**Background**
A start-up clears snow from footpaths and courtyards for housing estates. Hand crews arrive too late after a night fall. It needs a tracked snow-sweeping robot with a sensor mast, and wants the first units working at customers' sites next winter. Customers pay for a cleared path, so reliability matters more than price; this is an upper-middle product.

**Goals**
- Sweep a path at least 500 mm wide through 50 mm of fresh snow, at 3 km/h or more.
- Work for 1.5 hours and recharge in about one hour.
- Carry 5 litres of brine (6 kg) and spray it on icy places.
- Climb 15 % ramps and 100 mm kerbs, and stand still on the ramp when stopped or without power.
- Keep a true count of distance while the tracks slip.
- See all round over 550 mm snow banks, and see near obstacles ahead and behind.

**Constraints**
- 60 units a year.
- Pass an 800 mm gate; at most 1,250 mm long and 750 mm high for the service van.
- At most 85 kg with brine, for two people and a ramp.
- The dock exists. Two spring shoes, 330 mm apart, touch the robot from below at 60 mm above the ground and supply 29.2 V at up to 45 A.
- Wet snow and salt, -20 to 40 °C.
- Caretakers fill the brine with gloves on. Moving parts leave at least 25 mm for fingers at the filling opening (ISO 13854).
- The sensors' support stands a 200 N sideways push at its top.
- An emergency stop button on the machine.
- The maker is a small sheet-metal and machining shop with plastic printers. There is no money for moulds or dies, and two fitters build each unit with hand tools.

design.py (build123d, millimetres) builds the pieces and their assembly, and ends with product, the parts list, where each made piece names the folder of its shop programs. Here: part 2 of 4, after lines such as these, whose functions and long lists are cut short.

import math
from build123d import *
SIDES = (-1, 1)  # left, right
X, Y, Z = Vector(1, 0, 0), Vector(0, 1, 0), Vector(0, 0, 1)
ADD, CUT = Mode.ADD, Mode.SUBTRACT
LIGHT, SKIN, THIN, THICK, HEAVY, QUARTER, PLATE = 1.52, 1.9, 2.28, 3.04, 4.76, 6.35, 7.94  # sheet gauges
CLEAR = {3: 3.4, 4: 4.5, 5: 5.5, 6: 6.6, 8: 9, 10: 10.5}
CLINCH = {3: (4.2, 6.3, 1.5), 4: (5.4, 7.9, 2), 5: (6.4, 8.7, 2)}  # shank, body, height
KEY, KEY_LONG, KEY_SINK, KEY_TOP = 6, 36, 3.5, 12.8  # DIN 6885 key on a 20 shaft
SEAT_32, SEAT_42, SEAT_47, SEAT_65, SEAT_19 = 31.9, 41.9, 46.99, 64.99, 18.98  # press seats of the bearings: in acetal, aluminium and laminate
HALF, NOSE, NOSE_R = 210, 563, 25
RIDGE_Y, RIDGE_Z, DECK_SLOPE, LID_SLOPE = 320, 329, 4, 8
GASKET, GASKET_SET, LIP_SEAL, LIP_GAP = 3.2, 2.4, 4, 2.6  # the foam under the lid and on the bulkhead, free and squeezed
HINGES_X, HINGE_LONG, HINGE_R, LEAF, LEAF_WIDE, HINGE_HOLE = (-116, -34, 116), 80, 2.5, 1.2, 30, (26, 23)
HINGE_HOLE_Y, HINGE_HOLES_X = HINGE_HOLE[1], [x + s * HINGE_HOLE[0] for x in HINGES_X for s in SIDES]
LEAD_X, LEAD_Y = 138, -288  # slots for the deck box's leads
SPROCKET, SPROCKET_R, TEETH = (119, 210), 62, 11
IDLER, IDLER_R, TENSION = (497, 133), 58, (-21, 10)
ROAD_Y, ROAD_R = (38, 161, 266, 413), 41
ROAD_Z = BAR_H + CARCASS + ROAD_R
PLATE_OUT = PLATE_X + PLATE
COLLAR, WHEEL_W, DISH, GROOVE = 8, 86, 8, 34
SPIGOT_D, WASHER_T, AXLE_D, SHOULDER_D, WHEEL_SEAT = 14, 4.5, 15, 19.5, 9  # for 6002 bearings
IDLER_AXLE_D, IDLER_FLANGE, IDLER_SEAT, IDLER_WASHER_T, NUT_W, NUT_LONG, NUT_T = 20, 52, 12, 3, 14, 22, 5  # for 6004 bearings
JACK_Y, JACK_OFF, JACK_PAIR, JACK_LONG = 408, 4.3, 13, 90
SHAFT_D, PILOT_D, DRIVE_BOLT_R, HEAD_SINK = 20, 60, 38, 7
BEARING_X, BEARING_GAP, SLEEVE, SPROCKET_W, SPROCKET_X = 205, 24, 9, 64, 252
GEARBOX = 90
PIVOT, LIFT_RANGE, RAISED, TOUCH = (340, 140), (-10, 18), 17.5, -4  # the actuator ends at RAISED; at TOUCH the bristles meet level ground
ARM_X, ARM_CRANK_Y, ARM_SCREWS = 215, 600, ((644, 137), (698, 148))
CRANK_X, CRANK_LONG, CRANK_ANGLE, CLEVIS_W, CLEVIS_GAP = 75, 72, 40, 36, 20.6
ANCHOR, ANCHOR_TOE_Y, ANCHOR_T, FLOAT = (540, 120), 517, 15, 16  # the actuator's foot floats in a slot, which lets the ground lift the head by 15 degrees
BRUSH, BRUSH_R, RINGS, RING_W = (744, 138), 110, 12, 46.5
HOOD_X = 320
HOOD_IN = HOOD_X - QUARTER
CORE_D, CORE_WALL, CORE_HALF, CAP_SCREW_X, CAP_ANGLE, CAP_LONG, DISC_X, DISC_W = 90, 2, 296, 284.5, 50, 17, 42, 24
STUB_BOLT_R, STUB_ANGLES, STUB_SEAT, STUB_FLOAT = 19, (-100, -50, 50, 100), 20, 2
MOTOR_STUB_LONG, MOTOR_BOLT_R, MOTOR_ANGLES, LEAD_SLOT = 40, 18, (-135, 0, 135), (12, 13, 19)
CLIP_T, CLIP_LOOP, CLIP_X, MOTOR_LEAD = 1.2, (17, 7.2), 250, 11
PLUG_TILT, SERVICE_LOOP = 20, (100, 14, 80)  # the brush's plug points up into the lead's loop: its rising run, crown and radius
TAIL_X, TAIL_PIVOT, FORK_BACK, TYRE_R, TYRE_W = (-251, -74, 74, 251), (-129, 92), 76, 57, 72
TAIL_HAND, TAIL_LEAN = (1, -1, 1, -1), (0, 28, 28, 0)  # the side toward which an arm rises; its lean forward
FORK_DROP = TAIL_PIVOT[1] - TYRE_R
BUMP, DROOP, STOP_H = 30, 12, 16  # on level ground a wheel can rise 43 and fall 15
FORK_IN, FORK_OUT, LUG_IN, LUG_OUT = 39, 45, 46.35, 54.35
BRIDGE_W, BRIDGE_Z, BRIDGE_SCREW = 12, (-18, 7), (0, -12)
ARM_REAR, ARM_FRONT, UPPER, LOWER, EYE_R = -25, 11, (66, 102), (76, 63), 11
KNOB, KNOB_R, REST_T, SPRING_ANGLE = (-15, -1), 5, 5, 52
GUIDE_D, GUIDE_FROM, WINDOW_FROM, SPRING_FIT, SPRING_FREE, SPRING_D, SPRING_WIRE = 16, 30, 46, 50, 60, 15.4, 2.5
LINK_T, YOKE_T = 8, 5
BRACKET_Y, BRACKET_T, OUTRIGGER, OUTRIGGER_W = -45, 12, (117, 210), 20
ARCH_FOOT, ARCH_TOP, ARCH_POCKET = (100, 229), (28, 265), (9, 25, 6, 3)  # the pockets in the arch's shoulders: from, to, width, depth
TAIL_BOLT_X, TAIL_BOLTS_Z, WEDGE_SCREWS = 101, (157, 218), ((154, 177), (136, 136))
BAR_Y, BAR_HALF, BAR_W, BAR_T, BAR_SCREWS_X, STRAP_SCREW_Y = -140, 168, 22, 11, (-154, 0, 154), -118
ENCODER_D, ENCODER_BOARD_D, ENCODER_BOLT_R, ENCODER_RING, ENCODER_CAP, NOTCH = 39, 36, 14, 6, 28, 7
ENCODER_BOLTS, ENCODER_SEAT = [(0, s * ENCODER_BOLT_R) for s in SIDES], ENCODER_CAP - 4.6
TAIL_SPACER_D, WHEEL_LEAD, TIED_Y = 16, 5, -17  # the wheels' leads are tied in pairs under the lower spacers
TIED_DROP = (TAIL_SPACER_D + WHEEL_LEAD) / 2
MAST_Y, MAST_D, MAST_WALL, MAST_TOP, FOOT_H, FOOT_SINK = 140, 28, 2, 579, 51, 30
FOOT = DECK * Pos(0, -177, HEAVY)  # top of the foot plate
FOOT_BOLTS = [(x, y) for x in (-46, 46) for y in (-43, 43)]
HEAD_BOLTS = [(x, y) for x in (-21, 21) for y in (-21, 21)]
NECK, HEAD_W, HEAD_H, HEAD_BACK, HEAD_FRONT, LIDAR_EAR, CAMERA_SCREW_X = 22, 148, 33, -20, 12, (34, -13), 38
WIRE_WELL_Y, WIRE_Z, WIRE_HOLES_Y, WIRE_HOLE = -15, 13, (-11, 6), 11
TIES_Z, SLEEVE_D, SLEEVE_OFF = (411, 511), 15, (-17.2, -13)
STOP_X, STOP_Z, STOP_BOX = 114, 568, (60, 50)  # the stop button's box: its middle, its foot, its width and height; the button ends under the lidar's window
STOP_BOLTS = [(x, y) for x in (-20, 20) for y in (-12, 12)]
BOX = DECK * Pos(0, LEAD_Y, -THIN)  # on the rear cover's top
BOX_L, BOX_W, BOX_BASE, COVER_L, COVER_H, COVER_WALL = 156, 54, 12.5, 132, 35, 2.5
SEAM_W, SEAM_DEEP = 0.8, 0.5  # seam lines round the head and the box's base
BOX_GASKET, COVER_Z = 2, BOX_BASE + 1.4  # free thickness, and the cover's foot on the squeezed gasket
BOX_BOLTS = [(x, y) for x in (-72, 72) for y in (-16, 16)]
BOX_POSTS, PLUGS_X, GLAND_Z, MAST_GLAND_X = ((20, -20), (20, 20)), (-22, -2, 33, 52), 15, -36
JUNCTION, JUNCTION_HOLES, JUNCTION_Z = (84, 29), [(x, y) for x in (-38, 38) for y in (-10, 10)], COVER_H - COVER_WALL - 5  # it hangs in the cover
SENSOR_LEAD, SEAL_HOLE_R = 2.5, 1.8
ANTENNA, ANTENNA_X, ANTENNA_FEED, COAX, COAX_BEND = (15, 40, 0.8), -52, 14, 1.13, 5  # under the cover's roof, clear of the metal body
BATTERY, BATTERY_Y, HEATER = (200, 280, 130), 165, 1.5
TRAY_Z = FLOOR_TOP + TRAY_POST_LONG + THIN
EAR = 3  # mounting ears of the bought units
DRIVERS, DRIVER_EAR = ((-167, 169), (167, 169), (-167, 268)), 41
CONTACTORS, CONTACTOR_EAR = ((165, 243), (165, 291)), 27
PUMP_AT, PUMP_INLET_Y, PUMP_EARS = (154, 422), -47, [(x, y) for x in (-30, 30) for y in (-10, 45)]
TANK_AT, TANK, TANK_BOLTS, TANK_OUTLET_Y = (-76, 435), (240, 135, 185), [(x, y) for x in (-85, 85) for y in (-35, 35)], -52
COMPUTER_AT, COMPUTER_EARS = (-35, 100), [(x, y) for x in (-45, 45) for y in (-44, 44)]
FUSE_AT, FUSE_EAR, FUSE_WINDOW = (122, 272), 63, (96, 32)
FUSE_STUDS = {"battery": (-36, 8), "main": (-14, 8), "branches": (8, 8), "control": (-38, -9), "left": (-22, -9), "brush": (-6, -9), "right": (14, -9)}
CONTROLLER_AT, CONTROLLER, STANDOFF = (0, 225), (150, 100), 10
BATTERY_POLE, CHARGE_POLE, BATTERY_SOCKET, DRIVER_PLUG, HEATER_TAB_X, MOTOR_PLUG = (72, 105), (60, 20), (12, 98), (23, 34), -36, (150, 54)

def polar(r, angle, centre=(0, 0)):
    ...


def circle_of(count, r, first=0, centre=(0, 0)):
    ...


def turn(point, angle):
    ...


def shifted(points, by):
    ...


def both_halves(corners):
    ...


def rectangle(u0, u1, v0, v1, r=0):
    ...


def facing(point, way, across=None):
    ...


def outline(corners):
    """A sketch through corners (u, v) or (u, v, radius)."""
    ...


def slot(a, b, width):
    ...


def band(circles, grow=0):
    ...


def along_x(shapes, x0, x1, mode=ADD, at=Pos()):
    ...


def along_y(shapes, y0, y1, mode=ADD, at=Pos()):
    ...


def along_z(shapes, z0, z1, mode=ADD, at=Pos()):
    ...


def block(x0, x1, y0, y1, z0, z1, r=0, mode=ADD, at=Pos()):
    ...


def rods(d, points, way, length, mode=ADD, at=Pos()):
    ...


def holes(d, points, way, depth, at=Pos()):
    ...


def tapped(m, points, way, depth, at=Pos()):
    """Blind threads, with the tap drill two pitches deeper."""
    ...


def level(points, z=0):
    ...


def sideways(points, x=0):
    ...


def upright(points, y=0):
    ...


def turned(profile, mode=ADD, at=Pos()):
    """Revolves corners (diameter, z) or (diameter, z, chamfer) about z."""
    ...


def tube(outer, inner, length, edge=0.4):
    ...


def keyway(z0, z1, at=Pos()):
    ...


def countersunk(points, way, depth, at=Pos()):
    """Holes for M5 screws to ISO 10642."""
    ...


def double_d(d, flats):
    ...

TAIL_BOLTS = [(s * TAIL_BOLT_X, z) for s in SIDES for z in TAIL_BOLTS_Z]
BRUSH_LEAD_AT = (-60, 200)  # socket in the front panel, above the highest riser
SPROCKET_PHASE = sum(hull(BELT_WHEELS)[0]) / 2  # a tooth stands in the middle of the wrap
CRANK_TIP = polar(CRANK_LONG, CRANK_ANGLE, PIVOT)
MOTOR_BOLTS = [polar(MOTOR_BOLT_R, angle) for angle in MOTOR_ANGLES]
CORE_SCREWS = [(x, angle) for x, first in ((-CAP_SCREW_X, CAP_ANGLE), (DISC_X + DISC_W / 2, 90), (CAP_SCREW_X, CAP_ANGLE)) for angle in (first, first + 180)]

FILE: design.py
def make_brush_core():
    with BuildPart() as part:
        turned([(CORE_D - 2 * CORE_WALL, -CORE_HALF), (CORE_D, -CORE_HALF), (CORE_D, CORE_HALF), (CORE_D - 2 * CORE_WALL, CORE_HALF)])
        for z, angle in CORE_SCREWS:
            holes(CLEAR[6], [(0, 0, z)], (*polar(1, angle), 0), CORE_D)
    return part.part


def make_core_key():
    with BuildPart() as part:
        block(0, 3, -5, 5, -RINGS * RING_W / 2, RINGS * RING_W / 2)  # drives the bristle rings
        holes(5, [(0, 0, (k - 2.5) * 2 * RING_W) for k in range(6)], X, 3)  # for plug welds
    return part.part


CORE_FIT = CORE_D - 2 * CORE_WALL - 0.4


def core_cap(bore):
    """Closes the core round a bearing; z = 0 lies on the core's end"""
    with BuildPart() as part:
        turned([(bore[0][0], -2, 0.6), (CORE_D, -2, 0.5), (CORE_D, 0), (CORE_FIT, 0), (CORE_FIT, CAP_LONG, 0.8), (bore[-1][0], CAP_LONG), *bore[::-1]])
        for angle in (0, 180):
            tapped(6, [(*polar(CORE_FIT / 2, angle), CORE_HALF - CAP_SCREW_X)], (*polar(-1, angle), 0), 11)
    return part.part


def make_core_cap():
    seat = CORE_HALF - HOOD_IN + STUB_SEAT + 12  # 6005
    return core_cap([(SEAT_47, seat), (41, seat)])


def make_motor_cap():
    return core_cap([(SEAT_65, 5), (61, 5), (61, 6), (57, 6)])  # 6810


def make_drive_disc():
    with BuildPart() as part:
        turned([(SHAFT_D, 0, 0.5), (CORE_FIT, 0, 0.8), (CORE_FIT, DISC_W, 0.8), (SHAFT_D, DISC_W, 0.5)])
        holes(18, level(circle_of(4, 27, 45)), Z, DISC_W)
        keyway(0, DISC_W)
        for angle in (90, 270):
            tapped(6, [(*polar(CORE_FIT / 2, angle), DISC_W / 2)], (*polar(-1, angle), 0), 12)
    return part.part


def make_brush_stub():
    """The left stub. It slides in its bearing, which takes up the welded hood's tolerance and frees the roller for lifting out"""
    shoulder, end = STUB_SEAT - STUB_FLOAT, STUB_SEAT + 16
    with BuildPart() as part:
        turned([(11, 0, 0.5), (50, 0, 0.5), (50, 10, 0.5), (31, 10), (31, shoulder), (24.98, shoulder), (24.98, end, 0.8), (11, end, 0.5)])
        holes(5, level([polar(STUB_BOLT_R, angle) for angle in STUB_ANGLES]), Z, 10)
    return part.part


def make_motor_stub():
    """The right stub, bolted to the motor and the hood's end on bare faces with thermal paste: it leads the motor's heat out.
    The motor's lead leaves by a slot in its face, and the lead's plug passes its bore"""
    wide, deep, deeper = LEAD_SLOT
    with BuildPart() as part:
        turned([(22, 0, 0.5), (54, 0, 0.5), (54, 15, 0.3), (49.98, 15), (49.98, MOTOR_STUB_LONG, 0.8), (22, MOTOR_STUB_LONG, 0.5)])
        along_z(slot((0, 0), (-30, 0), wide), 0, deep, CUT)
        along_z(slot((0, 0), (wide / 2 - 22, 0), wide), 0, deeper, CUT)
        holes(CLEAR[5], level(MOTOR_BOLTS), Z, MOTOR_STUB_LONG)
        holes(9.5, level(MOTOR_BOLTS), Z, HEAD_SINK)
        tapped(5, level([polar(STUB_BOLT_R, angle) for angle in STUB_ANGLES]), Z, 11)
    return part.part


# ---------------------------------------------------------------- Tail
# An arm and a fork share one origin: on the lower pivot, in the wheel's middle.

STATIONS = [Pos(x, *TAIL_PIVOT) for x in TAIL_X]
ARM_FRAMES = [at * Rot(-lean, 0, 0) for at, lean in zip(STATIONS, TAIL_LEAN)]
OUTER_EYES = [(TAIL_X[3] - x, TAIL_PIVOT[1] + z) for x, z in (UPPER, LOWER)]
OUTER_REAR, OUTER_FRONT = TAIL_PIVOT[0] + ARM_REAR, TAIL_PIVOT[0] + ARM_FRONT
FORK_WAY = math.degrees(math.atan2(-FORK_DROP, -FORK_BACK))
STRAP_Z = OUTRIGGER[1] + OUTRIGGER_W / 2


def on_spring(run, aside=0):
    """A point (x, z) of an arm, run along the spring from the knob and aside from it."""
    return polar(aside, SPRING_ANGLE - 90, polar(run, SPRING_ANGLE, (0, KNOB[1])))


def spring_frame(hand, run=0):
    x, z = on_spring(run)
    way = polar(1, SPRING_ANGLE)
    return facing((hand * x, KNOB[0], z), (hand * way[0], 0, way[1]), Y)


CHANNEL, CHANNEL_FROM = Pos(0, 0, 46) * Rot(0, -45, 0), -20  # x runs up the arm's back, z stands on it


def make_tail_arm(hand):
    """Windowed arm: a clevis for the fork, a guide and a seat for the spring, a channel in its back and two eyes on top."""
    (lx, lz), top = LOWER, WINDOW_FROM + SPRING_FIT
    with BuildPart() as part:
        along_y([(-LUG_OUT, -EYE_R), (-LUG_IN, -EYE_R), (-LUG_IN, STOP_H), (-30, STOP_H, 10), (*on_spring(GUIDE_FROM, -16), 6),
                 on_spring(GUIDE_FROM, 10.8), (LUG_IN, STOP_H), (LUG_IN, -EYE_R), (LUG_OUT, -EYE_R),
                 (LUG_OUT, 32, 20), (lx + 16, lz - 3, EYE_R), (lx - 2, 84, 8), (*polar(14.4, 30, UPPER), EYE_R - 0.5), (*polar(15.6, 115, UPPER), EYE_R - 0.5),
                 (53, 99, 10), (0, 46, 40), (-LUG_OUT, 23, 6)], ARM_REAR, ARM_FRONT)
        along_x([(ARM_REAR, STOP_H), (ARM_REAR, -EYE_R), (ARM_FRONT, -EYE_R), (ARM_FRONT, 0), (0, 0), polar(EYE_R, 215)], -LUG_OUT, LUG_OUT, CUT)
        for s in SIDES:
            rods(2 * EYE_R, [(s * LUG_IN, 0, 0)], s * X, LUG_OUT - LUG_IN)
        along_y([(*on_spring(run, aside), 4.9) for run, aside in ((WINDOW_FROM, -10), (WINDOW_FROM, 10), (top, 10), (top, -10))], ARM_REAR, ARM_FRONT, CUT)
        block(CHANNEL_FROM, 130, ARM_REAR + 6, ARM_FRONT - 6, -6, 30, 6, CUT, CHANNEL)
        block(72, 130, ARM_REAR + 6, ARM_FRONT - 6, -40, 30, 6, CUT, CHANNEL)
        holes(GUIDE_D, [(0, 0, GUIDE_FROM - 5)], Z, top - GUIDE_FROM + 5, spring_frame(1))
        holes(CLEAR[8], upright((UPPER, LOWER), ARM_REAR), Y, ARM_FRONT - ARM_REAR)
        holes(10, [(-LUG_OUT, 0, 0)], X, 2 * LUG_OUT)
        if hand < 0:
            mirror(about=Plane.YZ, mode=Mode.REPLACE)
    return part.part


def make_tail_arm_a():
    return make_tail_arm(1)


def make_tail_arm_b():
    return make_tail_arm(-1)


def make_arm_spacer():
    return tube(18, CLEAR[8], ARM_FRONT - ARM_REAR - 12.1)


def make_yoke():
    """Dog-bone plate under the two top screws of an arm."""
    span = math.dist(UPPER, LOWER)
    with BuildPart() as part:
        rods(2 * EYE_R, [(0, 0, 0), (span, 0, 0)], Z, YOKE_T)
        block(0, span, -5, 5, 0, YOKE_T)
        fillet([e for e in part.edges().filter_by(Axis.Z) if abs(abs(e.center().Y) - 5) < 0.01], 8)
        holes(CLEAR[8], [(0, 0, 0), (span, 0, 0)], Z, YOKE_T)
    return part.part


def make_upper_link():
    """V from the outrigger (the origin) to both eyes of an outer arm."""
    eyes = shifted(OUTER_EYES, (-OUTRIGGER[0], -OUTRIGGER[1]))
    with BuildPart() as part:
        for eye in eyes:
            along_z(band([(0, 0, 9.5), (*eye, 8.5)]), 0, LINK_T)
        fillet(part.edges().filter_by(Axis.Z).sort_by_distance((*[(a + b) / 4 for a, b in zip(*eyes)], 0))[0], 2.6)
        holes(CLEAR[8], level([(0, 0), *eyes]), Z, LINK_T)
    return part.part


FORK_AXLE = (-FORK_BACK, -FORK_DROP)


def make_cheek(lean, side):
    """Side plate of a fork; its toe and heel stop it on the arm."""
    flat = lambda runs, angle: [(*turn((run, STOP_H - 3), angle - lean), 3) for run in runs]
    toe, heel, lobe = flat((9, 2), -DROOP), flat((-3, ARM_REAR - 1), BUMP), (*turn(BRIDGE_SCREW, -lean), 9.5)
    with BuildPart() as part:
        along_x(band([lobe, *toe, *heel]), FORK_IN, FORK_OUT)
        along_x(band([lobe, heel[1], (*FORK_AXLE, 19)]), FORK_IN, FORK_OUT)
        if not lean:
            fillet(part.edges().filter_by(Axis.X).sort_by_distance((FORK_IN, *heel[1][:2]))[0], 20)
        holes(8, [(FORK_IN, 0, 0)], X, FORK_OUT - FORK_IN)
        holes(SEAT_19, [(FORK_IN, *FORK_AXLE)], X, FORK_OUT - FORK_IN)
        holes(3, sideways(circle_of(2, ENCODER_BOLT_R, FORK_WAY + 90, FORK_AXLE), FORK_IN), X, FORK_OUT - FORK_IN)
        countersunk([(FORK_OUT, *lobe[:2])], -X, FORK_OUT - FORK_IN)
        if side < 0:
            mirror(about=Plane.YZ, mode=Mode.REPLACE)
    return part.part


def make_outer_cheek_left():
    return make_cheek(TAIL_LEAN[0], -1)


def make_outer_cheek_right():
    return make_cheek(TAIL_LEAN[0], 1)


def make_inner_cheek_left():
    return make_cheek(TAIL_LEAN[1], -1)


def make_inner_cheek_right():
    return make_cheek(TAIL_LEAN[1], 1)


def make_fork_bridge():
    """Joins a fork's cheeks, and takes the pivot screws and the ball stud that the plunger presses on"""
    with BuildPart() as part:
        block(-FORK_IN, FORK_IN, -BRIDGE_W / 2, BRIDGE_W / 2, *BRIDGE_Z)
        for s in SIDES:
            tapped(6, [(s * FORK_IN, 0, 0)], -s * X, 11)
            tapped(5, [(s * FORK_IN, *BRIDGE_SCREW)], -s * X, 12)
        holes(6, [(0, -BRIDGE_W / 2, KNOB[1])], Y, BRIDGE_W)
    return part.part


def make_plunger():
    """z = 0 takes the hardened rest; the stem guides the spring."""
    seat = WINDOW_FROM - KNOB_R - REST_T
    with BuildPart() as part:
        turned([(5.8, 0), (12, 0, 0.5), (12, 5), (GUIDE_D - 0.2, 10), (GUIDE_D - 0.2, seat, 0.3), (9.6, seat),
                (9.6, seat + SPRING_FIT - 8, 1), (0, seat + SPRING_FIT - 8), (0, 9), (5.8, 9)])
    return part.part


def make_tail_spring():
    return tube(SPRING_D, SPRING_D - 2 * SPRING_WIRE, SPRING_FIT, 0)


TAIL_BEARING_OUT, END_PLAY, MAGNET_Z, AXLE_WASHER_T = FORK_IN + 4, 0.3, FORK_OUT + 1.4, 4


def make_tail_axle():
    """Turns with the wheel; its head holds the encoder's magnet"""
    a = TAIL_BEARING_OUT
    with BuildPart() as part:
        turned([(0, -a - END_PLAY), (9.98, -a - END_PLAY, 0.6), (9.98, a), (12.6, a), (12.6, MAGNET_Z + 3, 0.4), (6.1, MAGNET_Z + 3),
                (6.1, MAGNET_Z), (0, MAGNET_Z)])
        block(4.2, 6, -6, 6, -a - 1, FORK_IN - 3, mode=CUT)
        tapped(5, [(0, 0, -a - END_PLAY)], Z, 15)
    return part.part


def make_axle_washer():
    with BuildPart() as part:
        turned([(CLEAR[5], 0), (12.6, 0), (12.6, 2.3), (20, 2.3), (20, AXLE_WASHER_T, 0.8), (CLEAR[5], AXLE_WASHER_T)])
    return part.part


def make_encoder_ring():
    with BuildPart() as part:
        turned([(20, 0), (ENCODER_D, 0, 0.4), (ENCODER_D, ENCODER_RING, 0.3), (ENCODER_BOARD_D + 0.4, ENCODER_RING),
                (ENCODER_BOARD_D + 0.4, ENCODER_RING - 0.8), (20, ENCODER_RING - 0.8)])
        holes(CLEAR[3], level(ENCODER_BOLTS), Z, ENCODER_RING)
    return part.part


def make_encoder_cap():
    """Ribbed cover of a wheel encoder; it clamps the board, and the lead leaves by a notch at its rim."""
    d, h = ENCODER_D - 3, ENCODER_CAP
    with BuildPart() as part:
        turned([(d - 5, 0), (d + 1, 0), (d + 1, 5), (d, 6), (d, h, 2), (13, h), (12, h - 1), (0, h - 1), (0, h - 6.7), (d - 5, h - 6.7)])
        with PolarLocations(0, 26):
            with Locations((d / 2, 0, h / 2 + 2.5)):
                Box(3, 2.2, h - 9)
        rods(7.6, level(ENCODER_BOLTS), Z, h - 3)
        holes(CLEAR[3], level(ENCODER_BOLTS), Z, h)
        along_z([slot((x, y), (x, 2 * y), 6) for x, y in ENCODER_BOLTS], ENCODER_SEAT, h, CUT)
        block(-d, -10, -NOTCH / 2, NOTCH / 2, 0, NOTCH, mode=CUT)
    return part.part


ARCH_SLOPE = math.degrees(math.atan2(ARCH_TOP[1] - ARCH_FOOT[1], ARCH_FOOT[0] - ARCH_TOP[0]))
SHOULDERS = {s: Pos(s * ARCH_FOOT[0], ARCH_FOOT[1], -BRACKET_T / 2) * Rot(0, 0, -s * ARCH_SLOPE) for s in SIDES}  # y stands on the slope


def make_tail_bracket():
    """Arched plate that carries the whole tail; z = 0 is its rear face. Wings at its ends take the wedges and stays"""
    windows = [both_halves([(28, 167, 5), (62, 210, 8), (74, 222, 5), (30, 247, 8)])]
    windows += [[(s * x, z, 5) for x, z in ((47, 168), (76, 205), (114, 197), (114, 170))] for s in SIDES]
    eyes = lambda points: [(s * x, z) for s in SIDES for x, z in points]
    with BuildPart() as part:
        along_z(both_halves([(86, 153, 10), (124, 123, 10), (152, 123, 10), (186, 146, 8), (186, 166, 8), (164, 188, 8),
                             (130, 192, 6), (130, 222, 8), (*ARCH_FOOT, 10), (*ARCH_TOP, 10)]), -BRACKET_T, 0)
        along_z([outline(window) for window in windows], -BRACKET_T, 0, CUT)
        start, end, width, depth = ARCH_POCKET
        for s, shoulder in SHOULDERS.items():
            along_y(slot((-s * start, 0), (-s * end, 0), width), -depth, 0, CUT, shoulder)
        holes(8, level(TAIL_BOLTS), -Z, BRACKET_T)
        holes(CLEAR[8], level(eyes([OUTRIGGER, OUTER_EYES[1]])), -Z, BRACKET_T)
        holes(CLEAR[6], level(eyes([*WEDGE_SCREWS, (24, 256)])), -Z, BRACKET_T)
    return part.part


def make_tail_spacer():
    return tube(TAIL_SPACER_D, CLEAR[8], -BRACKET_Y - BRACKET_T)


def make_tail_stiffener():
    """Spreads the tail's moment inside the rear cover"""
    with BuildPart() as part:
        block(-12.5, 12.5, 0, 10, 120, 290)
        holes(CLEAR[8], [(0, 0, z) for z in TAIL_BOLTS_Z], Y, 10)
    return part.part


def make_outrigger():
    with BuildPart() as part:
        along_y(rectangle(-OUTRIGGER_W / 2, OUTRIGGER_W / 2, -OUTRIGGER_W / 2, OUTRIGGER_W / 2), OUTER_REAR, BRACKET_Y)
        tapped(8, [(0, OUTER_REAR, 0)], Y, 20)
        tapped(8, [(0, BRACKET_Y, 0)], -Y, 20)
        holes(5, [(0, STRAP_SCREW_Y, -OUTRIGGER_W / 2)], Z, OUTRIGGER_W)
    return part.part


def make_tail_stay():
    long = BRACKET_Y - OUTER_FRONT
    with BuildPart() as part:
        turned([(0, 0), (20, 0, 0.5), (20, long, 0.5), (0, long)])
        tapped(8, [(0, 0, 0)], Z, 20)
        tapped(8, [(0, 0, long)], -Z, 20)
    return part.part


def make_wedge(side):
    """Seats an inner arm on the bracket"""
    lean = ARM_FRAMES[2]
    on_face = lambda up, deep=0: tuple((lean * Pos(0, ARM_FRONT + deep, up)).position)[1:]
    high, low, heel = on_face(UPPER[1] + 11), on_face(LOWER[1] - 11), on_face(LOWER[1] - 11, 20)
    with BuildPart() as part:
        along_x([(BRACKET_Y, high[1]), (*high, 1), (*low, 1), (*heel, 6), (BRACKET_Y, heel[1])], 129, 161)
        tapped(8, upright((UPPER, LOWER), ARM_FRONT), Y, 17, lean)
        tapped(6, upright(WEDGE_SCREWS, BRACKET_Y), -Y, 13)
        if side < 0:
            mirror(about=Plane.YZ, mode=Mode.REPLACE)
    return part.part


def make_wedge_left():
    return make_wedge(-1)


def make_wedge_right():
    return make_wedge(1)


def make_bar_strap():
    """Ties the outriggers under the orange bar"""
    x, ear = OUTRIGGER[0], STRAP_SCREW_Y - BAR_Y
    with BuildPart() as part:
        along_z(both_halves([(BAR_HALF - 3, -10, 7), (BAR_HALF - 3, 10, 7), (x + 10, 10, 3), (x + 10, ear + 10, 6), (x - 10, ear + 10, 6), (x - 10, 10, 3)]),
                0, HEAVY)
        holes(CLEAR[5], [(s * x, ear, 0) for s in SIDES], Z, HEAVY)
        holes(CLEAR[6], [(x, 0, 0) for x in BAR_SCREWS_X], Z, HEAVY)
    return part.part


def make_cross_bar():
    with BuildPart() as part:
        block(-BAR_HALF, BAR_HALF, -BAR_W / 2, BAR_W / 2, 0, BAR_T, 8)
        fillet(part.faces().sort_by(Axis.Z)[-1].edges(), 2)
        holes(7, [(x, 0, 0) for x in BAR_SCREWS_X], Z, BAR_T)
    return part.part


# ---------------------------------------------------------------- Mast, sensor head, deck box

MAST_FOOT_Z = (FOOT * Pos(0, 0, FOOT_H)).position.Z - FOOT_SINK
MAST_BORE = FOOT.inverse() * Pos(0, MAST_Y, MAST_FOOT_Z)  # plumb, so 4 degrees off the foot's axis
HEAD = Pos(0, MAST_Y, MAST_TOP)


def make_foot_plate():
    with BuildPart() as part:
        block(-57, 57, -54, 54, -HEAVY, 0, 6)
        holes(CLEAR[5], level(FOOT_BOLTS), -Z, HEAVY)
        holes(8, [(0, 0, 0)], -Z, HEAVY)
    return part.part


def make_mast_foot():
    with BuildPart() as part:
        turned([(8, 0), (68, 0), (68, 8), (65, 17), (56, 30), (34, FOOT_H), (8, FOOT_H)])
        holes(MAST_D + 0.2, [(0, 0, 0)], Z, FOOT_H, MAST_BORE)
    return part.part


def make_mast_tube():
    return tube(MAST_D, MAST_D - 2 * MAST_WALL, MAST_TOP - MAST_FOOT_Z, 0)


def make_stop_bracket():
    """Arm for the stop button's box, welded round the mast"""
    with BuildPart() as part:
        rods(44, [(0, 0, 0)], Z, PLATE)
        block(0, STOP_X, -12, 12, 0, PLATE)  # narrow, so that a key reaches the sensor head's screws
        block(STOP_X - 26, STOP_X + 26, -20, 20, 0, PLATE, 5)
        holes(MAST_D + 0.2, [(0, 0, 0)], Z, PLATE)
        holes(CLEAR[4], level(shifted(STOP_BOLTS, (STOP_X, 0))), Z, PLATE)
    return part.part


def make_mast_plate():
    with BuildPart() as part:
        block(-26, 26, -26, 26, 0, THICK, 4)
        holes(CLEAR[4], level(HEAD_BOLTS), Z, THICK)
    return part.part


EYE_Z = NECK + HEAD_H / 2
HEAD_TOP = NECK + HEAD_H


def make_sensor_head():
    """Housing for the depth camera (forward), the rear camera and the lidar; z = 0 is the mast's top."""
    end, seam = (HEAD_W - HEAD_H) / 2, HEAD_FRONT - 5
    with BuildPart() as part:
        along_y(slot((-end, EYE_Z), (end, EYE_Z), HEAD_H), HEAD_BACK, HEAD_FRONT)
        fillet(part.faces().sort_by(Axis.Y)[0].edges(), 4)
        along_y(slot((-end, EYE_Z), (end, EYE_Z), HEAD_H), seam, seam + SEAM_W, CUT)
        along_y(slot((-end, EYE_Z), (end, EYE_Z), HEAD_H - 2 * SEAM_DEEP), seam, seam + SEAM_W)
        along_y(rectangle(-23, 23, NECK, HEAD_TOP, 8), -36, -6)
        block(-26, 26, -26, 26, 0, NECK + 1, 4)
        block(-29, 29, -29, 29, 0, 7, 5)
        block(-26.5, 26.5, -26.5, 26.5, 0, THICK, 4, CUT)
        block(-15, 15, -19, 15, 0, NECK - 1, 4, CUT)  # wiring room
        along_y(slot((-49, EYE_Z), (49, EYE_Z), 26.6), HEAD_FRONT - 20, HEAD_FRONT, CUT)
        along_y(rectangle(-11.2, 11.2, EYE_Z - 9.2, EYE_Z + 9.2, 1), -36, -23, CUT)
        holes(WIRE_HOLE, [(0, WIRE_WELL_Y, THICK)], Z, HEAD_TOP)  # the ways pass a slim USB-C plug, 9 x 5
        holes(WIRE_HOLE + 1, [(0, -24, EYE_Z)], Y, 20)
        holes(WIRE_HOLE, [(-27, y, WIRE_Z) for y in WIRE_HOLES_Y], X, 16)
        holes(5, level(HEAD_BOLTS, THICK), Z, 10)
        holes(4, [(s * LIDAR_EAR[0], LIDAR_EAR[1], HEAD_TOP) for s in SIDES], -Z, 8)
        holes(CLEAR[3], [(s * CAMERA_SCREW_X, HEAD_FRONT - 10, NECK) for s in SIDES], Z, 5)
    return part.part


def make_box_base():
    l, w, seam = BOX_L / 2, BOX_W / 2, 7
    with BuildPart() as part:
        block(-l, l, -w, w, 0, seam, 6)
        chamfer(part.faces().sort_by(Axis.Z)[-1].edges(), SEAM_DEEP)
        extrude(part.faces().sort_by(Axis.Z)[-1], SEAM_DEEP, taper=-45)
        block(-l, l, -w, w, seam + SEAM_DEEP, BOX_BASE, 6)
        chamfer(part.faces().sort_by(Axis.Z)[0].edges(), 1)
        block(COVER_WALL - COVER_L / 2, COVER_L / 2 - COVER_WALL, COVER_WALL - BOX_W / 2, BOX_W / 2 - COVER_WALL, 3, BOX_BASE, 3, CUT)
        rods(8, level(BOX_POSTS), Z, COVER_Z + COVER_H - COVER_WALL)
        holes(3, [(-45, -BOX_W / 2, 4.6)], Y, COVER_WALL)  # drain at the low side
        holes(4, level(BOX_POSTS, COVER_Z + COVER_H - COVER_WALL), -Z, 8)
        holes(CLEAR[4], level(BOX_BOLTS), Z, BOX_BASE)
    return part.part


def make_box_gasket():
    l, w = COVER_L / 2, BOX_W / 2
    with BuildPart() as part:
        block(-l, l, -w, w, 0, BOX_GASKET, 5)
        block(3 - l, l - 3, 3 - w, w - 3, 0, BOX_GASKET, 2, CUT)
    return part.part

def make_box_cover():
    l, w = COVER_L / 2, BOX_W / 2
    with BuildPart() as part:
        block(-l, l, -w, w, 0, COVER_H, 5)
        fillet(part.faces().sort_by(Axis.Z)[-1].edges(), 4)
        rods(7, [(x, math.copysign(w - 1, y), 0) for x, y in BOX_POSTS], Z, COVER_H)  # ribs under the thumb screws
        block(COVER_WALL - l, l - COVER_WALL, COVER_WALL - w, w - COVER_WALL, 0, COVER_H - COVER_WALL, 3, CUT)
        rods(8, level(JUNCTION_HOLES, JUNCTION_Z), Z, COVER_H - COVER_WALL - JUNCTION_Z)  # board and plugs lift off with the cover
        holes(4, level(JUNCTION_HOLES, JUNCTION_Z), Z, 5.5)
        holes(12.3, [(-l, 0, GLAND_Z)], X, COVER_L)
        holes(16.3, [(MAST_GLAND_X, w, GLAND_Z)], -Y, COVER_WALL)
        along_y([outline(rectangle(x - 7.35, x + 7.35, 7.65, 16.35)) for x in PLUGS_X], -w, COVER_WALL - w, CUT)
        holes(CLEAR[3], level(BOX_POSTS, COVER_H), -Z, COVER_WALL)
    return part.part


# ---------------------------------------------------------------- Bought units


def hexagon(flats):
    return circle_of(6, flats / math.sqrt(3), 30)


def make_screw(m, length, head="button"):
    with BuildPart() as part:
        rods(m, [(0, 0, -length)], Z, length)
        if head == "button":
            d, h = {3: (5.7, 1.65), 4: (7.6, 2.2), 5: (9.5, 2.75), 6: (10.5, 3.3), 8: (14, 4.4)}[m]
            turned([(0, 0), (d, 0), (d, 0.15 * h), (0.9 * d, 0.4 * h), (0.7 * d, 0.75 * h), (0.45 * d, h), (0, h)])
            along_z(hexagon(0.62 * m), 0.35 * h, h, CUT)
        elif head == "cap":
            rods({3: 5.5, 4: 7, 5: 8.5, 6: 10, 10: 16}[m], [(0, 0, 0)], Z, m)
            along_z(hexagon(0.8 * m), 0.45 * m, m, CUT)
        elif head == "sunk":
            turned([(0, -0.62 * m), (m, -0.62 * m), (2.24 * m, 0), (0, 0)])
            along_z(hexagon(0.6 * m), -2, 0, CUT)
        elif head == "hex":
            along_z(hexagon(10), 0, 4)
        elif head == "knurled":
            turned([(0, 0), (6, 0), (6, 2), (9, 2), (9, 6, 0.6), (0, 6)])
    return part.part


def make_nut(m, flats, height):
    with BuildPart() as part:
        along_z(hexagon(flats), 0, height)
        holes(m, [(0, 0, 0)], Z, height)
    return part.part


def make_clinch_nut(m):
    shank, body, height = CLINCH[m]
    with BuildPart() as part:
        turned([(m, -0.9), (shank, -0.9), (shank, 0), (body, 0), (body, height), (m, height)])
    return part.part


def make_insert(m, length):
    with BuildPart() as part:
        turned([(m, -length), (m + 1, -length), (m + 1, 0), (m, 0)])
    return part.part


def make_rod(d, length):
    with BuildPart() as part:
        rods(d, [(0, 0, 0)], Z, length)
    return part.part


def make_key():
    with BuildPart() as part:
        along_x(slot((0, (KEY - KEY_LONG) / 2), (0, (KEY_LONG - KEY) / 2), KEY), SHAFT_D / 2 - KEY_SINK, SHAFT_D / 2 - KEY_SINK + KEY)
    return part.part


def make_e_clip():
    with BuildPart() as part:
        turned([(6, 0), (12, 0), (12, 0.7), (6, 0.7)])
        block(0, 7, -2.6, 2.6, 0, 0.7, mode=CUT)
    return part.part


def make_gland(m, cable):
    flats, height = {12: (15, 22), 16: (19, 25), 20: (24, 29)}[m]
    with BuildPart() as part:
        turned([(0, -8), (m, -8), (m, 5.5), (flats + 1.5, 5.5), (flats + 1.5, height - 6), (m, height), (0, height)])
        along_z(hexagon(flats), 0, 3.5)
        holes(cable, [(0, 0, -8)], Z, height + 8)
    return part.part


SEAL_HOLES, COAX_HOLE = circle_of(3, SEAL_HOLE_R), polar(2.5, -60)


def make_gland_seal(d, coax=False):
    """Slit insert, which a gland's cap squeezes round the sensors' leads and the antenna's"""
    with BuildPart() as part:
        rods(d + 0.04, [(0, 0, 8)], Z, 12)
        holes(SENSOR_LEAD, level(SEAL_HOLES, 8), Z, 12)
        if coax:
            holes(COAX, level([COAX_HOLE], 8), Z, 12)
    return part.part


def make_encoder_grommet():
    """Slides into the cap's notch, and grips the lead."""
    with BuildPart() as part:
        block(-19.5, -14.5, -NOTCH / 2, NOTCH / 2, 0, NOTCH)
        holes(4.9, [(-20, 0, NOTCH / 2)], X, 6)
    return part.part


def make_flanged_ring():
    with BuildPart() as part:
        turned([(13, 0), (21, 0), (21, 1), (19, 1), (19, 5, 0.3), (13, 5)])
    return part.part


PIVOT_SHOULDER = 16


def make_pivot_screw():
    """Shoulder screw with an M6 end; z = 0 is the shoulder's seat."""
    z = PIVOT_SHOULDER
    with BuildPart() as part:
        turned([(0, -9), (6, -9), (6, 0), (7.97, 0), (7.97, z), (15, z), (15, z + 1.5), (10, z + 3.5), (0, z + 3.5)])
        along_z(hexagon(4), z + 0.5, z + 3.5, CUT)
    return part.part


def make_ball_stud():
    """Hardened ball on an M6 stud; z = 0 is its collar's seat"""
    centre = -KNOB[0] - BRIDGE_W / 2
    with BuildPart() as part:
        rods(6, [(0, 0, -11)], Z, 11 + centre)
        along_z(hexagon(8), 0, 1.5)
        with Locations((0, 0, centre)):
            Sphere(KNOB_R)
    return part.part


def make_plunger_rest():
    with BuildPart() as part:
        turned([(0, 0), (12, 0, 0.3), (12, REST_T), (6, REST_T), (6, REST_T + 8, 0.6), (0, REST_T + 8)])
    return part.part


def make_pivot_bush():
    with BuildPart() as part:
        turned([(8.05, -1), (15, -1), (15, 0), (10, 0), (10, 7.5), (8.05, 7.5)])
    return part.part


def make_gearmotor_case():
    """Bevel box with a pilot on both faces, planetary stage, motor, brake and encoder"""
    h = GEARBOX / 2
    with BuildPart() as part:
        along_x(rectangle(-h, h + 5, -h, h, 10), -h, h)
        turned([(0, h), (76, h), (76, 85), (80, 85), (80, 172, 2), (72, 172), (72, 200, 2), (56, 200), (56, 216, 3), (0, 216)], at=facing((0, 0, 0), Y))
        block(-14, 14, MOTOR_PLUG[0], MOTOR_PLUG[0] + 30, 30, MOTOR_PLUG[1] + 12, 3)  # keyed plug, on top where a hand reaches it
        holes(40, [(-h, 0, 0)], X, GEARBOX)
        holes(50, [(-10.1, 0, 0)], X, 20.2)
        for s in SIDES:
            holes(PILOT_D, [(s * h, 0, 0)], -s * X, 8)
            holes(6, sideways(circle_of(4, DRIVE_BOLT_R, 45), s * h), -s * X, 14)
    return part.part


def make_gearmotor_output():
    with BuildPart() as part:
        turned([(SHAFT_D, -37), (39.9, -37), (39.9, -10), (49, -10), (49, 10), (39.9, 10), (39.9, 37), (SHAFT_D, 37)])
        keyway(-37, 37)
    return part.part


BRUSH_MOTOR_LONG = HOOD_IN - MOTOR_STUB_LONG - DISC_X - DISC_W - 1


def make_brush_motor_case():
    """Motor and planetary gearbox, which nearly fill the core and so warm it; z = 0 is the output face, and the collar is the stub's pilot"""
    long = BRUSH_MOTOR_LONG
    with BuildPart() as part:
        turned([(26, 0), (83, 0, 2), (83, long, 2), (55, long), (55, long + 16.8), (50.02, long + 16.8, 0.5), (50.02, long), (0, long), (0, 30), (26, 30)])
        holes(5, level(MOTOR_BOLTS, long), -Z, 10)
    return part.part


def make_brush_motor_output():
    with BuildPart() as part:
        turned([(0, 0.5 - DISC_W), (SHAFT_D - 0.03, 0.5 - DISC_W, 0.6), (SHAFT_D - 0.03, 0), (25.9, 0), (25.9, 30.9), (0, 30.9)])
        block(0, 12.5, 0.02 - KEY / 2, KEY / 2 - 0.02, 2 - DISC_W, -2)
        holes(6, [(0, 0, 0.5 - DISC_W)], Z, 16)
    return part.part


def make_bristle_ring():
    """Hub with four notches and three rows of tufts, which splay."""
    tufts, hub = 30, CORE_D / 2 + 7
    with BuildPart() as part:
        turned([(CORE_D + 0.3, -RING_W / 2), (2 * hub, -RING_W / 2), (2 * hub, RING_W / 2), (CORE_D + 0.3, RING_W / 2)])
        for row in (-1, 0, 1):
            tuft = outline([(hub - 2, 16 * row - 2.5), (BRUSH_R - 0.1, 30 * row - 5), (BRUSH_R - 0.1, 30 * row + 5), (hub - 2, 16 * row + 2.5)])
            faces = [Rot(0, 0, 360 * (k + row / 3) / tufts) * Plane.XZ.location * tuft.face() for k in range(tufts)]
            extrude(faces, 1.6, both=True)
        for k in range(4):
            block(0, CORE_D / 2 + 3.8, -5.5 + 0.3 * (k % 2 == 0), 5.5 - 0.3 * (k % 2 == 0), -RING_W / 2, RING_W / 2, mode=CUT, at=Rot(0, 0, 90 * k))
    return part.part


def make_actuator_case():
    """The rear eye is the origin, and the rod leaves along +x"""
    with BuildPart() as part:
        along_z(band([(0, 0, 9), (30, 0, 9)]), -10, 10)
        block(28, 54, -54, 18, -19, 19, 6)
        rods(30, [(54, 0, 0)], X, 79)
        rods(34, [(54, -35, 0)], X, 57)
        holes(20.1, [(46, 0, 0)], X, 90)
        holes(8.05, [(0, 0, -10)], Z, 20)
    return part.part


def make_actuator_rod():
    with BuildPart() as part:
        rods(20, [(-100, 0, 0)], X, 109)
        holes(8.05, [(0, 0, -10)], Z, 20)
    return part.part


def make_tyre():
    """Chevron tyre, glued on its rim."""
    bars, root, w = 20, TYRE_R - 3.5, TYRE_W / 2
    apex = TYRE_R + 150 * (math.hypot(3, w) / w - 1)
    section = [(34, -w + 3), (41, -w, 6), (apex - 3, -w, 9), (apex, 0, 150), (apex - 3, w, 9), (41, w, 6), (34, w - 3)]
    with BuildPart() as part:
        revolve((Plane.XZ.location * outline(section)).faces(), Axis.Z)
        with BuildPart(mode=Mode.PRIVATE) as grooves:
            for s in SIDES:
                groove = outline([(-11, s * 1), (-5, s * -1), (7, s * 16), (14, s * (w + 1)), (7, s * (w + 1)), (0, s * 17)])
                extrude([Rot(0, 0, 360 * (k + (s > 0) / 2) / bars) * Plane.YZ.offset(TYRE_R - 14).location * groove.face() for k in range(bars)],
                        20, mode=ADD, both=False)
            revolve((Plane.XZ.location * outline([(34, -w + 2), (root - 6, -w + 2), (root, -w + 16), (root, w - 16), (root - 6, w - 2), (34, w - 2)])).faces(),
                    Axis.Z, mode=CUT)
        add(grooves.part, mode=CUT)
    return part.part


def make_rim():
    w, hub = TYRE_W / 2 - 3, FORK_IN - 1.25
    with BuildPart() as part:
        turned([(63, -w), (68, -w), (68, w), (63, w)])
        turned([(0, -hub), (12.6, -hub), (18, -w), (18, w), (12.6, hub), (0, hub)])
        rods(64, [(0, 0, -1.5)], Z, 3)
        with PolarLocations(20, 6):
            Box(25, 2.5, 2 * w - 6)
        along_z(double_d(10.05, 10.05), -FORK_IN, FORK_IN, CUT)
        block(4.3, 6, -4, 4, -w, w)
    return part.part


def make_hinge_leaf(moving):
    """One leaf of a hinge, lying toward +y; the pin's axis is x."""
    knuckles, long = 5, HINGE_LONG / 5
    with BuildPart() as part:
        block(-HINGE_LONG / 2, HINGE_LONG / 2, HINGE_R + 1, LEAF_WIDE, 0, LEAF)
        lift = (RIDGE_PIN - RIDGE_Z)
        centre = turn((0, lift), LID_SLOPE if moving else DECK_SLOPE)
        for k in range(moving, knuckles, 2):
            x = k * long - HINGE_LONG / 2 + 0.2
            rods(2 * HINGE_R, [(x, *centre)], X, long - 0.4)
            along_x([centre, (centre[0], centre[1] - 2), (HINGE_R + 1, 0), (HINGE_R + 2, LEAF)], x, x + long - 0.4)
        if moving:
            holes(2.55, [(-HINGE_LONG / 2, *centre)], X, HINGE_LONG)
        else:
            rods(2.5, [(0.2 - HINGE_LONG / 2, *centre)], X, HINGE_LONG - 0.4)
        holes(CLEAR[4], [(s * HINGE_HOLE[0], HINGE_HOLE_Y, 0) for s in SIDES], Z, LEAF)
    return part.part


RIDGE_PIN = RIDGE_Z + HINGE_R + 0.3
CAM_Z = -2 * THIN - GASKET_SET  # the latch's tongue lies under the front ledge


def make_latch_body():
    with BuildPart() as part:
        turned([(0, 0), (25, 0), (25, 2.5, 1.2), (0, 2.5)])
        along_z(double_d(19, 16), CAM_Z + 0.2, 0)
        holes(12, [(0, 0, -10)], Z, 15)
        holes(15.2, [(0, 0, 0)], Z, 3)
    return part.part


def make_latch_spindle():
    with BuildPart() as part:
        turned([(0, CAM_Z), (11.9, CAM_Z), (11.9, 0.1), (15, 0.1), (15, 2.5), (0, 2.5)])
        block(-3, 3, -3, 3, CAM_Z - 2.8, CAM_Z)
        block(-0.8, 0.8, -8, 8, 0.8, 3, mode=CUT)
        holes(4, [(0, 0, CAM_Z - 3)], Z, 9)
    return part.part


def make_latch_tongue():
    with BuildPart() as part:
        blade = band([(0, 0, 8), (0, 27, 7)])
        along_z(blade, CAM_Z - 3, CAM_Z - 2)
        extrude((Pos(0, 0, CAM_Z - 2) * blade).faces(), 2, taper=66)  # the ramp draws the lid down
        rods(15, [(0, 0, CAM_Z - 3)], Z, 3)
        block(-3.05, 3.05, -3.05, 3.05, CAM_Z - 3, CAM_Z, mode=CUT)
    return part.part


def make_stop_button():
    with BuildPart() as part:
        turned([(0, -THIN - 8), (22, -THIN - 8), (22, 0), (29, 0), (29, 12), (20, 12), (20, 18), (40, 18), (40, 28, 5), (0, 28)])
    return part.part


def make_stop_box():
    """Sealed box with the stop button's contacts, and M4 inserts below; z = 0 is its top"""
    wide, high = STOP_BOX
    with BuildPart() as part:
        block(-wide / 2, wide / 2, -wide / 2, wide / 2, -high, 0, 6)
        holes(22, [(0, 0, 0)], -Z, THIN + 9)
        holes(4, level(STOP_BOLTS, -high), Z, 12)
    return part.part


def unit(length, width, height, ears, reach):
    """A boxed unit on a base plate with M4 holes"""
    with BuildPart() as part:
        block(-reach[0], reach[0], -reach[1], reach[1], 0, EAR, 3)
        block(-length / 2, length / 2, -width / 2, width / 2, 0, height, 3)
        holes(CLEAR[4], level(ears), Z, EAR)
    return part.part


def make_motor_driver():
    with BuildPart() as part:
        add(unit(66, 68, 24, [(0, s * DRIVER_EAR) for s in SIDES], (33, 47)))
        with GridLocations(7, 0, 6, 1):
            with Locations((-10, 0, 28)):
                Box(2, 64, 8)
        block(DRIVER_PLUG[0] - 7, DRIVER_PLUG[0] + 7, -32, 32, 24, DRIVER_PLUG[1])
    return part.part


def make_contactor():
    with BuildPart() as part:
        add(unit(40, 40, 42, [(s * CONTACTOR_EAR, 0) for s in SIDES], (33, 20)))
        rods(8, [(s * 10, 0, 42) for s in SIDES], Z, 8)
    return part.part


def make_fuse_box():
    """Sealed box with its cover toward the lid; its studs pass the bulkhead (z = 0)"""
    long, tall = FUSE_WINDOW
    with BuildPart() as part:
        add(unit(long + 18, tall + 10, 32, [(s * FUSE_EAR, 0) for s in SIDES], (FUSE_EAR + 6, tall / 2 + 5)))
        block(1 - long / 2, long / 2 - 1, 1 - tall / 2, tall / 2 - 1, -3, 0, 3)
        rods(6, level(FUSE_STUDS.values(), -3), -Z, 11)
    return part.part


def make_power_button():
    with BuildPart() as part:
        turned([(0, -16), (16, -16), (16, 0), (20, 0), (20, 2, 0.8), (12, 2), (12, 3), (0, 3)])
    return part.part


def make_computer():
    with BuildPart() as part:
        add(unit(108, 76, 30, COMPUTER_EARS, (54, 50)))
        with GridLocations(9, 0, 11, 1):
            with Locations((0, 0, 35)):
                Box(2, 70, 10)
    return part.part


def make_antenna():
    """The modem's antenna: a board with its adhesive face at z = 0, and the lead's joint on the other"""
    w, l, t = ANTENNA
    with BuildPart() as part:
        block(-w / 2, w / 2, -l / 2, l / 2, 0, t, 1)
        block(-1.5, 1.5, ANTENNA_FEED, ANTENNA_FEED + 4, t, t + 2)
    return part.part


def make_battery():
    l, w, h = BATTERY
    with BuildPart() as part:
        block(-l / 2, l / 2, -w / 2, w / 2, 0, h, 8)
        rods(14, [(s * BATTERY_POLE[0], w / 2, BATTERY_POLE[1]) for s in SIDES], Y, 10)
        rods(12, [(s * BATTERY_SOCKET[0], w / 2, BATTERY_SOCKET[1]) for s in SIDES], Y, 3)  # sockets for the on and off button and for CAN
        rods(10, [(s * CHARGE_POLE[0], -w / 2, CHARGE_POLE[1]) for s in SIDES], -Y, 10)
    return part.part


def make_cable_lug():
    with BuildPart() as part:
        along_z(band([(0, 0, 6), (11, 0, 4)]), 0, 1.5)
        rods(7, [(10, 0, 3.5)], X, 12)
        holes(6.4, [(0, 0, 0)], Z, 1.5)
    return part.part


def make_heater_mat():
    with BuildPart() as part:
        block(-95, 95, -135, 135, 0, HEATER, 5)
        block(HEATER_TAB_X - 8, HEATER_TAB_X + 8, 130, 150.5, 0, HEATER)
    return part.part


def make_tank():
    """Five litres, with moulded-in M6 nuts below, a filler neck and a push-in outlet with a dip tube"""
    l, w, h = TANK
    with BuildPart() as part:
        block(-l / 2, l / 2, -w / 2, w / 2, 0, h)
        fillet(part.edges(), 14)
        with BuildPart(mode=CUT) as room:
            block(3.5 - l / 2, l / 2 - 3.5, 3.5 - w / 2, w / 2 - 3.5, 3.5, h - 3.5)
            fillet(room.edges(), 10.5)
        rods(20, level(TANK_BOLTS, 1), Z, 14)
        rods(60, [(40, 0, h - 2)], Z, 18)
        rods(14, [(l / 2 - 3, TANK_OUTLET_Y, 22)], X, 15)
        rods(13, [(l / 2 - 2, TANK_OUTLET_Y, 22)], -X, 22)
        rods(11, [(l / 2 - 16, TANK_OUTLET_Y, 6)], Z, 16)  # the dip tube ends 2.5 above the floor
        holes(53, [(40, 0, h - 5)], Z, 25)
        holes(8, [(l / 2 - 20, TANK_OUTLET_Y, 22)], X, 37)
        holes(7, [(l / 2 - 16, TANK_OUTLET_Y, 6)], Z, 16)
        holes(6, level(TANK_BOLTS), Z, 11)
    return part.part


def make_tank_cap():
    with BuildPart() as part:
        turned([(60, -12), (68, -12), (68, 4, 2), (0, 4), (0, 0), (60, 0)])
    return part.part


def make_pump():
    """Diaphragm pump with a strainer on its inlet and three push-in outlets"""
    with BuildPart() as part:
        block(-37, 37, -20, 55, 0, EAR, 5)
        block(-16, 16, -15, 50, 0, 14)
        turned([(0, -58), (50, -58, 3), (50, -22), (42, -22), (42, 60, 3), (0, 60)], at=facing((0, 0, 27), Y))
        rods(22, [(-20, PUMP_INLET_Y, 22)], -X, 28)
        rods(14, [(-48, PUMP_INLET_Y, 22)], -X, 10)
        rods(13, [(14 * k, -40, 40) for k in (-1, 0, 1)], Z, 24)
        holes(CLEAR[4], level(PUMP_EARS), Z, EAR)
    return part.part


def make_nozzle():
    """Flat-fan nozzle with a check valve, an M12 bulkhead thread and a push-in port; z = 0 lies under the floor"""
    with BuildPart() as part:
        turned([(0.7, -14), (10, -14, 1), (10, -5), (12, -5), (12, 12), (10.4, 12), (10.4, 26), (8, 26), (8, -3), (5, -5), (5, -10), (0.7, -10)])
        along_z(hexagon(17), -5, 0)
        holes(8, [(0, 0, -5)], Z, 5)
    return part.part


def make_lidar():
    with BuildPart() as part:
        turned([(0, 0), (52, 0), (52, 18, 1.5), (0, 18)])
        for s in SIDES:
            along_z(band([(s * 18, LIDAR_EAR[1], 6), (s * LIDAR_EAR[0], LIDAR_EAR[1], 4.5)]), 0, 2)
        holes(CLEAR[3], [(s * LIDAR_EAR[0], LIDAR_EAR[1], 0) for s in SIDES], Z, 2)
    return part.part


def make_lidar_window():
    with BuildPart() as part:
        rods(46, [(0, 0, 0)], Z, 24)
        fillet(part.edges().sort_by(Axis.Z)[-1], 5)
    return part.part


def make_depth_camera():
    with BuildPart() as part:
        along_y(slot((-49, 0), (49, 0), 26), 0, 20)
        holes(9, [(x, 20, 0) for x in (-47, -12, 12, 47)], -Y, 1)
        holes(3, [(s * CAMERA_SCREW_X, 10, -13) for s in SIDES], Z, 6)
    return part.part


def make_rear_camera():
    with BuildPart() as part:
        along_y(rectangle(-10.9, 10.9, -8.9, 8.9, 1), -9, 0)
        rods(9, [(0, -9, 0)], -Y, 3)
    return part.part


def make_plug():
    """Keyed three-way panel connector with its plug in; z points out of the wall."""
    with BuildPart() as part:
        block(-7.1, 7.1, -4.1, 4.1, -8, 0)
        block(-9, 9, -5.5, 5.5, 0, 2)
        block(-7, 7, -4, 4, 2, 9, 1)
    return part.part


SOCKET_ELBOW = (72, 24)


def make_brush_socket():
    """Angled panel socket with its plug in; z points out of the wall, and the lead leaves along x"""
    long, high = SOCKET_ELBOW
    with BuildPart() as part:
        turned([(0, -10), (25, -10), (25, 0), (32, 0), (32, high + 17, 3), (0, high + 17)])
        turned([(0, 0), (27, 0), (27, 24), (31, 24), (31, 50), (26, 50), (26, long, 3), (0, long)], at=facing((0, 0, high), X))
    return part.part


def make_lead_clip():
    """P-clip; its loop lies along y"""
    with BuildPart() as part:
        block(-7, CLIP_LOOP[0], -6, 6, 0, CLIP_T)
        rods(MOTOR_LEAD + 3, [(CLIP_LOOP[0], -6, CLIP_LOOP[1])], Y, 12)
        holes(MOTOR_LEAD, [(CLIP_LOOP[0], -6, CLIP_LOOP[1])], Y, 12)
        holes(6.4, [(0, 0, 0)], Z, CLIP_T)
    return part.part


def make_cable_tie():
    with BuildPart() as part:
        loop = [(0, 0, MAST_D / 2), (*SLEEVE_OFF, SLEEVE_D / 2)]
        along_z(band(loop, 1.3), -2, 2)
        block(-2.5, 2.5, -2.5, 2.5, -2.5, 2.5, at=Pos(*polar(SLEEVE_D / 2 + 3, 160, SLEEVE_OFF)))
        along_z(band(loop), -3, 3, CUT)
    return part.part


def make_lead_tie():
    """Lies crosswise round a tail spacer and the two wheel leads that pass under it"""
    spacer, leads = [(-s * 5.5, 0, TAIL_SPACER_D / 2) for s in SIDES], [(s * 7.5, -TIED_DROP, WHEEL_LEAD / 2) for s in SIDES]
    with BuildPart() as part:
        along_z(band(spacer + leads, 1.3), -2, 2)
        block(-2.5, 2.5, -2.5, 2.5, -2.5, 2.5, at=Pos(0, TAIL_SPACER_D / 2 + 3))
        along_z(band(spacer + leads), -3, 3, CUT)
    return part.part


def rounded(corners, r):
    """Straight runs joined by arcs of radius r, or of a radius for each: the corner's number, the point and the heading where each begins and ends."""
    points = [Vector(*c[:3]) for c in corners]
    runs = [b - a for a, b in zip(points, points[1:])]
    radii = r if isinstance(r, list) else [r] * len(runs)
    wanted = [0, *[r * math.tan(math.radians(a.get_angle(b)) / 2) for r, a, b in zip(radii, runs, runs[1:])], 0]
    room = [min(1, run.length / (wanted[k] + wanted[k + 1] + 0.2)) for k, run in enumerate(runs)]
    cut = [want * min(room[max(k - 1, 0) : k + 1]) for k, want in enumerate(wanted)]
    return [end for k, run in enumerate(runs) for way in [run.normalized()]
            for end in ((k, points[k] + way * cut[k], way), (k + 1, points[k + 1] - way * cut[k + 1], way))]


def make_sleeve(corners, d, r):
    ends = rounded(corners, r)
    with BuildPart() as part:
        with BuildLine() as path:
            for k, ((_, a, way), (_, b, _)) in enumerate(zip(ends, ends[1:])):
                TangentArc(a, b, tangent=way) if k % 2 else Line(a, b)
        with BuildSketch(Plane(ends[0][1], z_dir=ends[0][2])) as ring:
            Circle(d / 2)
            Circle(d / 2 - 1.5, mode=Mode.SUBTRACT)
        sweep(ring.sketch, path.line)
    return part.part


BESIDE_MAST = (SLEEVE_OFF[0], MAST_Y + SLEEVE_OFF[1])
MAST_SLEEVE = [(-41, 127, 564), (*BESIDE_MAST, 526), (*BESIDE_MAST, 396), (-47, 127, 340), (-96, 124, 328), (-96, 92, 327), (-58, 94, 335)]
LEAD_SLEEVE = [(COVER_L / 2 + 22.5, 0, COVER_Z + GLAND_Z), (121, 0, COVER_Z + GLAND_Z), (LEAD_X + 1, 0, 0), (LEAD_X + 2, 0, -22)]  # in the box's frame
MAST_SLEEVE_R, LEAD_SLEEVE_R = 26, 32
BOX_SIDES = [BOX * Rot(0, 0, 180), BOX]


# ---------------------------------------------------------------- Where the copies stand


def outward(s, x, y, z, phase=0):
    """A place on side s whose z points out of the robot, and whose x stands at phase from forward."""
    return facing((s * x, y, z), s * X, (0, *polar(1, phase)))


def each(places, *offsets):
    return [at * offset for at in places for offset in offsets]


def up(z):
    return Pos(0, 0, z)


def standing(points, z, at=Pos()):
    return [at * Pos(x, y, z) for x, y in points]


def hanging(points, z, at=Pos()):
    return [at * Pos(x, y, z) * FLIP for x, y in points]


def lengthwise(points, y, way):
    return [facing((x, y, z), way * Y) for x, z in points]


def on_both(points, x, way=1):
    return [facing((s * x, y, z), way * s * X) for s in SIDES for y, z in points]


FLIP = Rot(180, 0, 0)
DRIVES = [outward(s, BEARING_X, *SPROCKET, SPROCKET_PHASE) for s in SIDES]
ROAD_AXLES = [outward(s, PLATE_OUT, y, ROAD_Z) for s in SIDES for y in ROAD_Y]
IDLER_AXLES = [outward(s, PLATE_OUT, *IDLER) for s in SIDES]
AXLES = ROAD_AXLES + IDLER_AXLES
WHEEL_BEARINGS = each(ROAD_AXLES, up(COLLAR), up(COLLAR + WHEEL_W - DISH - WHEEL_SEAT))
IDLER_BEARINGS = each(IDLER_AXLES, up(COLLAR), up(COLLAR + WHEEL_W - DISH - IDLER_SEAT))
DRIVE_BEARINGS = each(DRIVES, up(0), up(14 + BEARING_GAP))
JACKS = [outward(s, PLATE_OUT, JACK_Y, IDLER[1]) for s in SIDES]
LIFT_SHAFT = outward(1, 0, *PIVOT, CRANK_ANGLE)
ARM_HUBS = [outward(s, ARM_X, *PIVOT, CRANK_ANGLE) for s in SIDES]
ACTUATOR_WAY = (Vector(0, *CRANK_TIP) - Vector(0, *ANCHOR)).normalized()
ACTUATOR = facing((CRANK_X, *ANCHOR), X, ACTUATOR_WAY)
CLEVIS_PINS = [outward(1, CRANK_X + CLEVIS_W / 2, *at) * FLIP for at in (CRANK_TIP, ANCHOR)]
ROLLER = outward(1, 0, *BRUSH)
BRUSH_STUB, MOTOR_STUB = [outward(s, HOOD_IN, *BRUSH) * FLIP for s in SIDES]
CORE_CAPS = [ROLLER * Rot(0, 0, CAP_ANGLE) * Rot(90 + 90 * s, 0, 0) * up(-CORE_HALF) for s in SIDES]
MOTOR_BEARING = CORE_CAPS[1] * up(-2)
TAIL_HUBS = [outward(hand, 0, TAIL_PIVOT[0] - FORK_BACK, TYRE_R, FORK_WAY) for hand in TAIL_HAND]
TAIL_HUBS = [Pos(x, 0, 0) * at for x, at in zip(TAIL_X, TAIL_HUBS)]  # z toward the encoder
ENCODERS = each(TAIL_HUBS, up(FORK_OUT))
TAIL_BEARINGS = each(TAIL_HUBS, FLIP * up(FORK_IN - 1), up(FORK_IN - 1))
TAIL_PIVOTS = each(STATIONS, *[facing((0, 0, 0), s * X) for s in SIDES])
SPRINGS = [at * spring_frame(hand) for at, hand in zip(ARM_FRAMES, TAIL_HAND)]
OUTER, INNER = (0, 3), (1, 2)
TRAY = up(TRAY_Z)
BOARD = TRAY * Pos(*CONTROLLER_AT, STANDOFF - THIN)
COVER = BOX * up(COVER_Z)
BOX_GLANDS = [COVER * facing((s * COVER_L / 2, 0, GLAND_Z), s * X, Z) for s in SIDES]
MAST_GLAND = COVER * facing((MAST_GLAND_X, BOX_W / 2, GLAND_Z), Y, Z)
JUNCTION_BOARD = COVER * up(JUNCTION_Z) * FLIP
ANTENNA_AT = COVER * facing((ANTENNA_X, 0, COVER_H - COVER_WALL), -Z, X)
BRUSH_SOCKET = facing((BRUSH_LEAD_AT[0], NOSE - THIN, BRUSH_LEAD_AT[1]), Y, X) * Rot(0, 0, -PLUG_TILT)
LEAD_CLIPS = [facing((CLIP_X, ARM_CRANK_Y + HEAVY + CLIP_T, ARM_SCREWS[0][1]), -Y, Z),
              facing((HOOD_IN, *ARM_SCREWS[0]), -X, Z)]  # on the right arm's front face, and inside the hood's end
HOOD_SCREWS = on_both(ARM_SCREWS, HOOD_X + HEAVY)
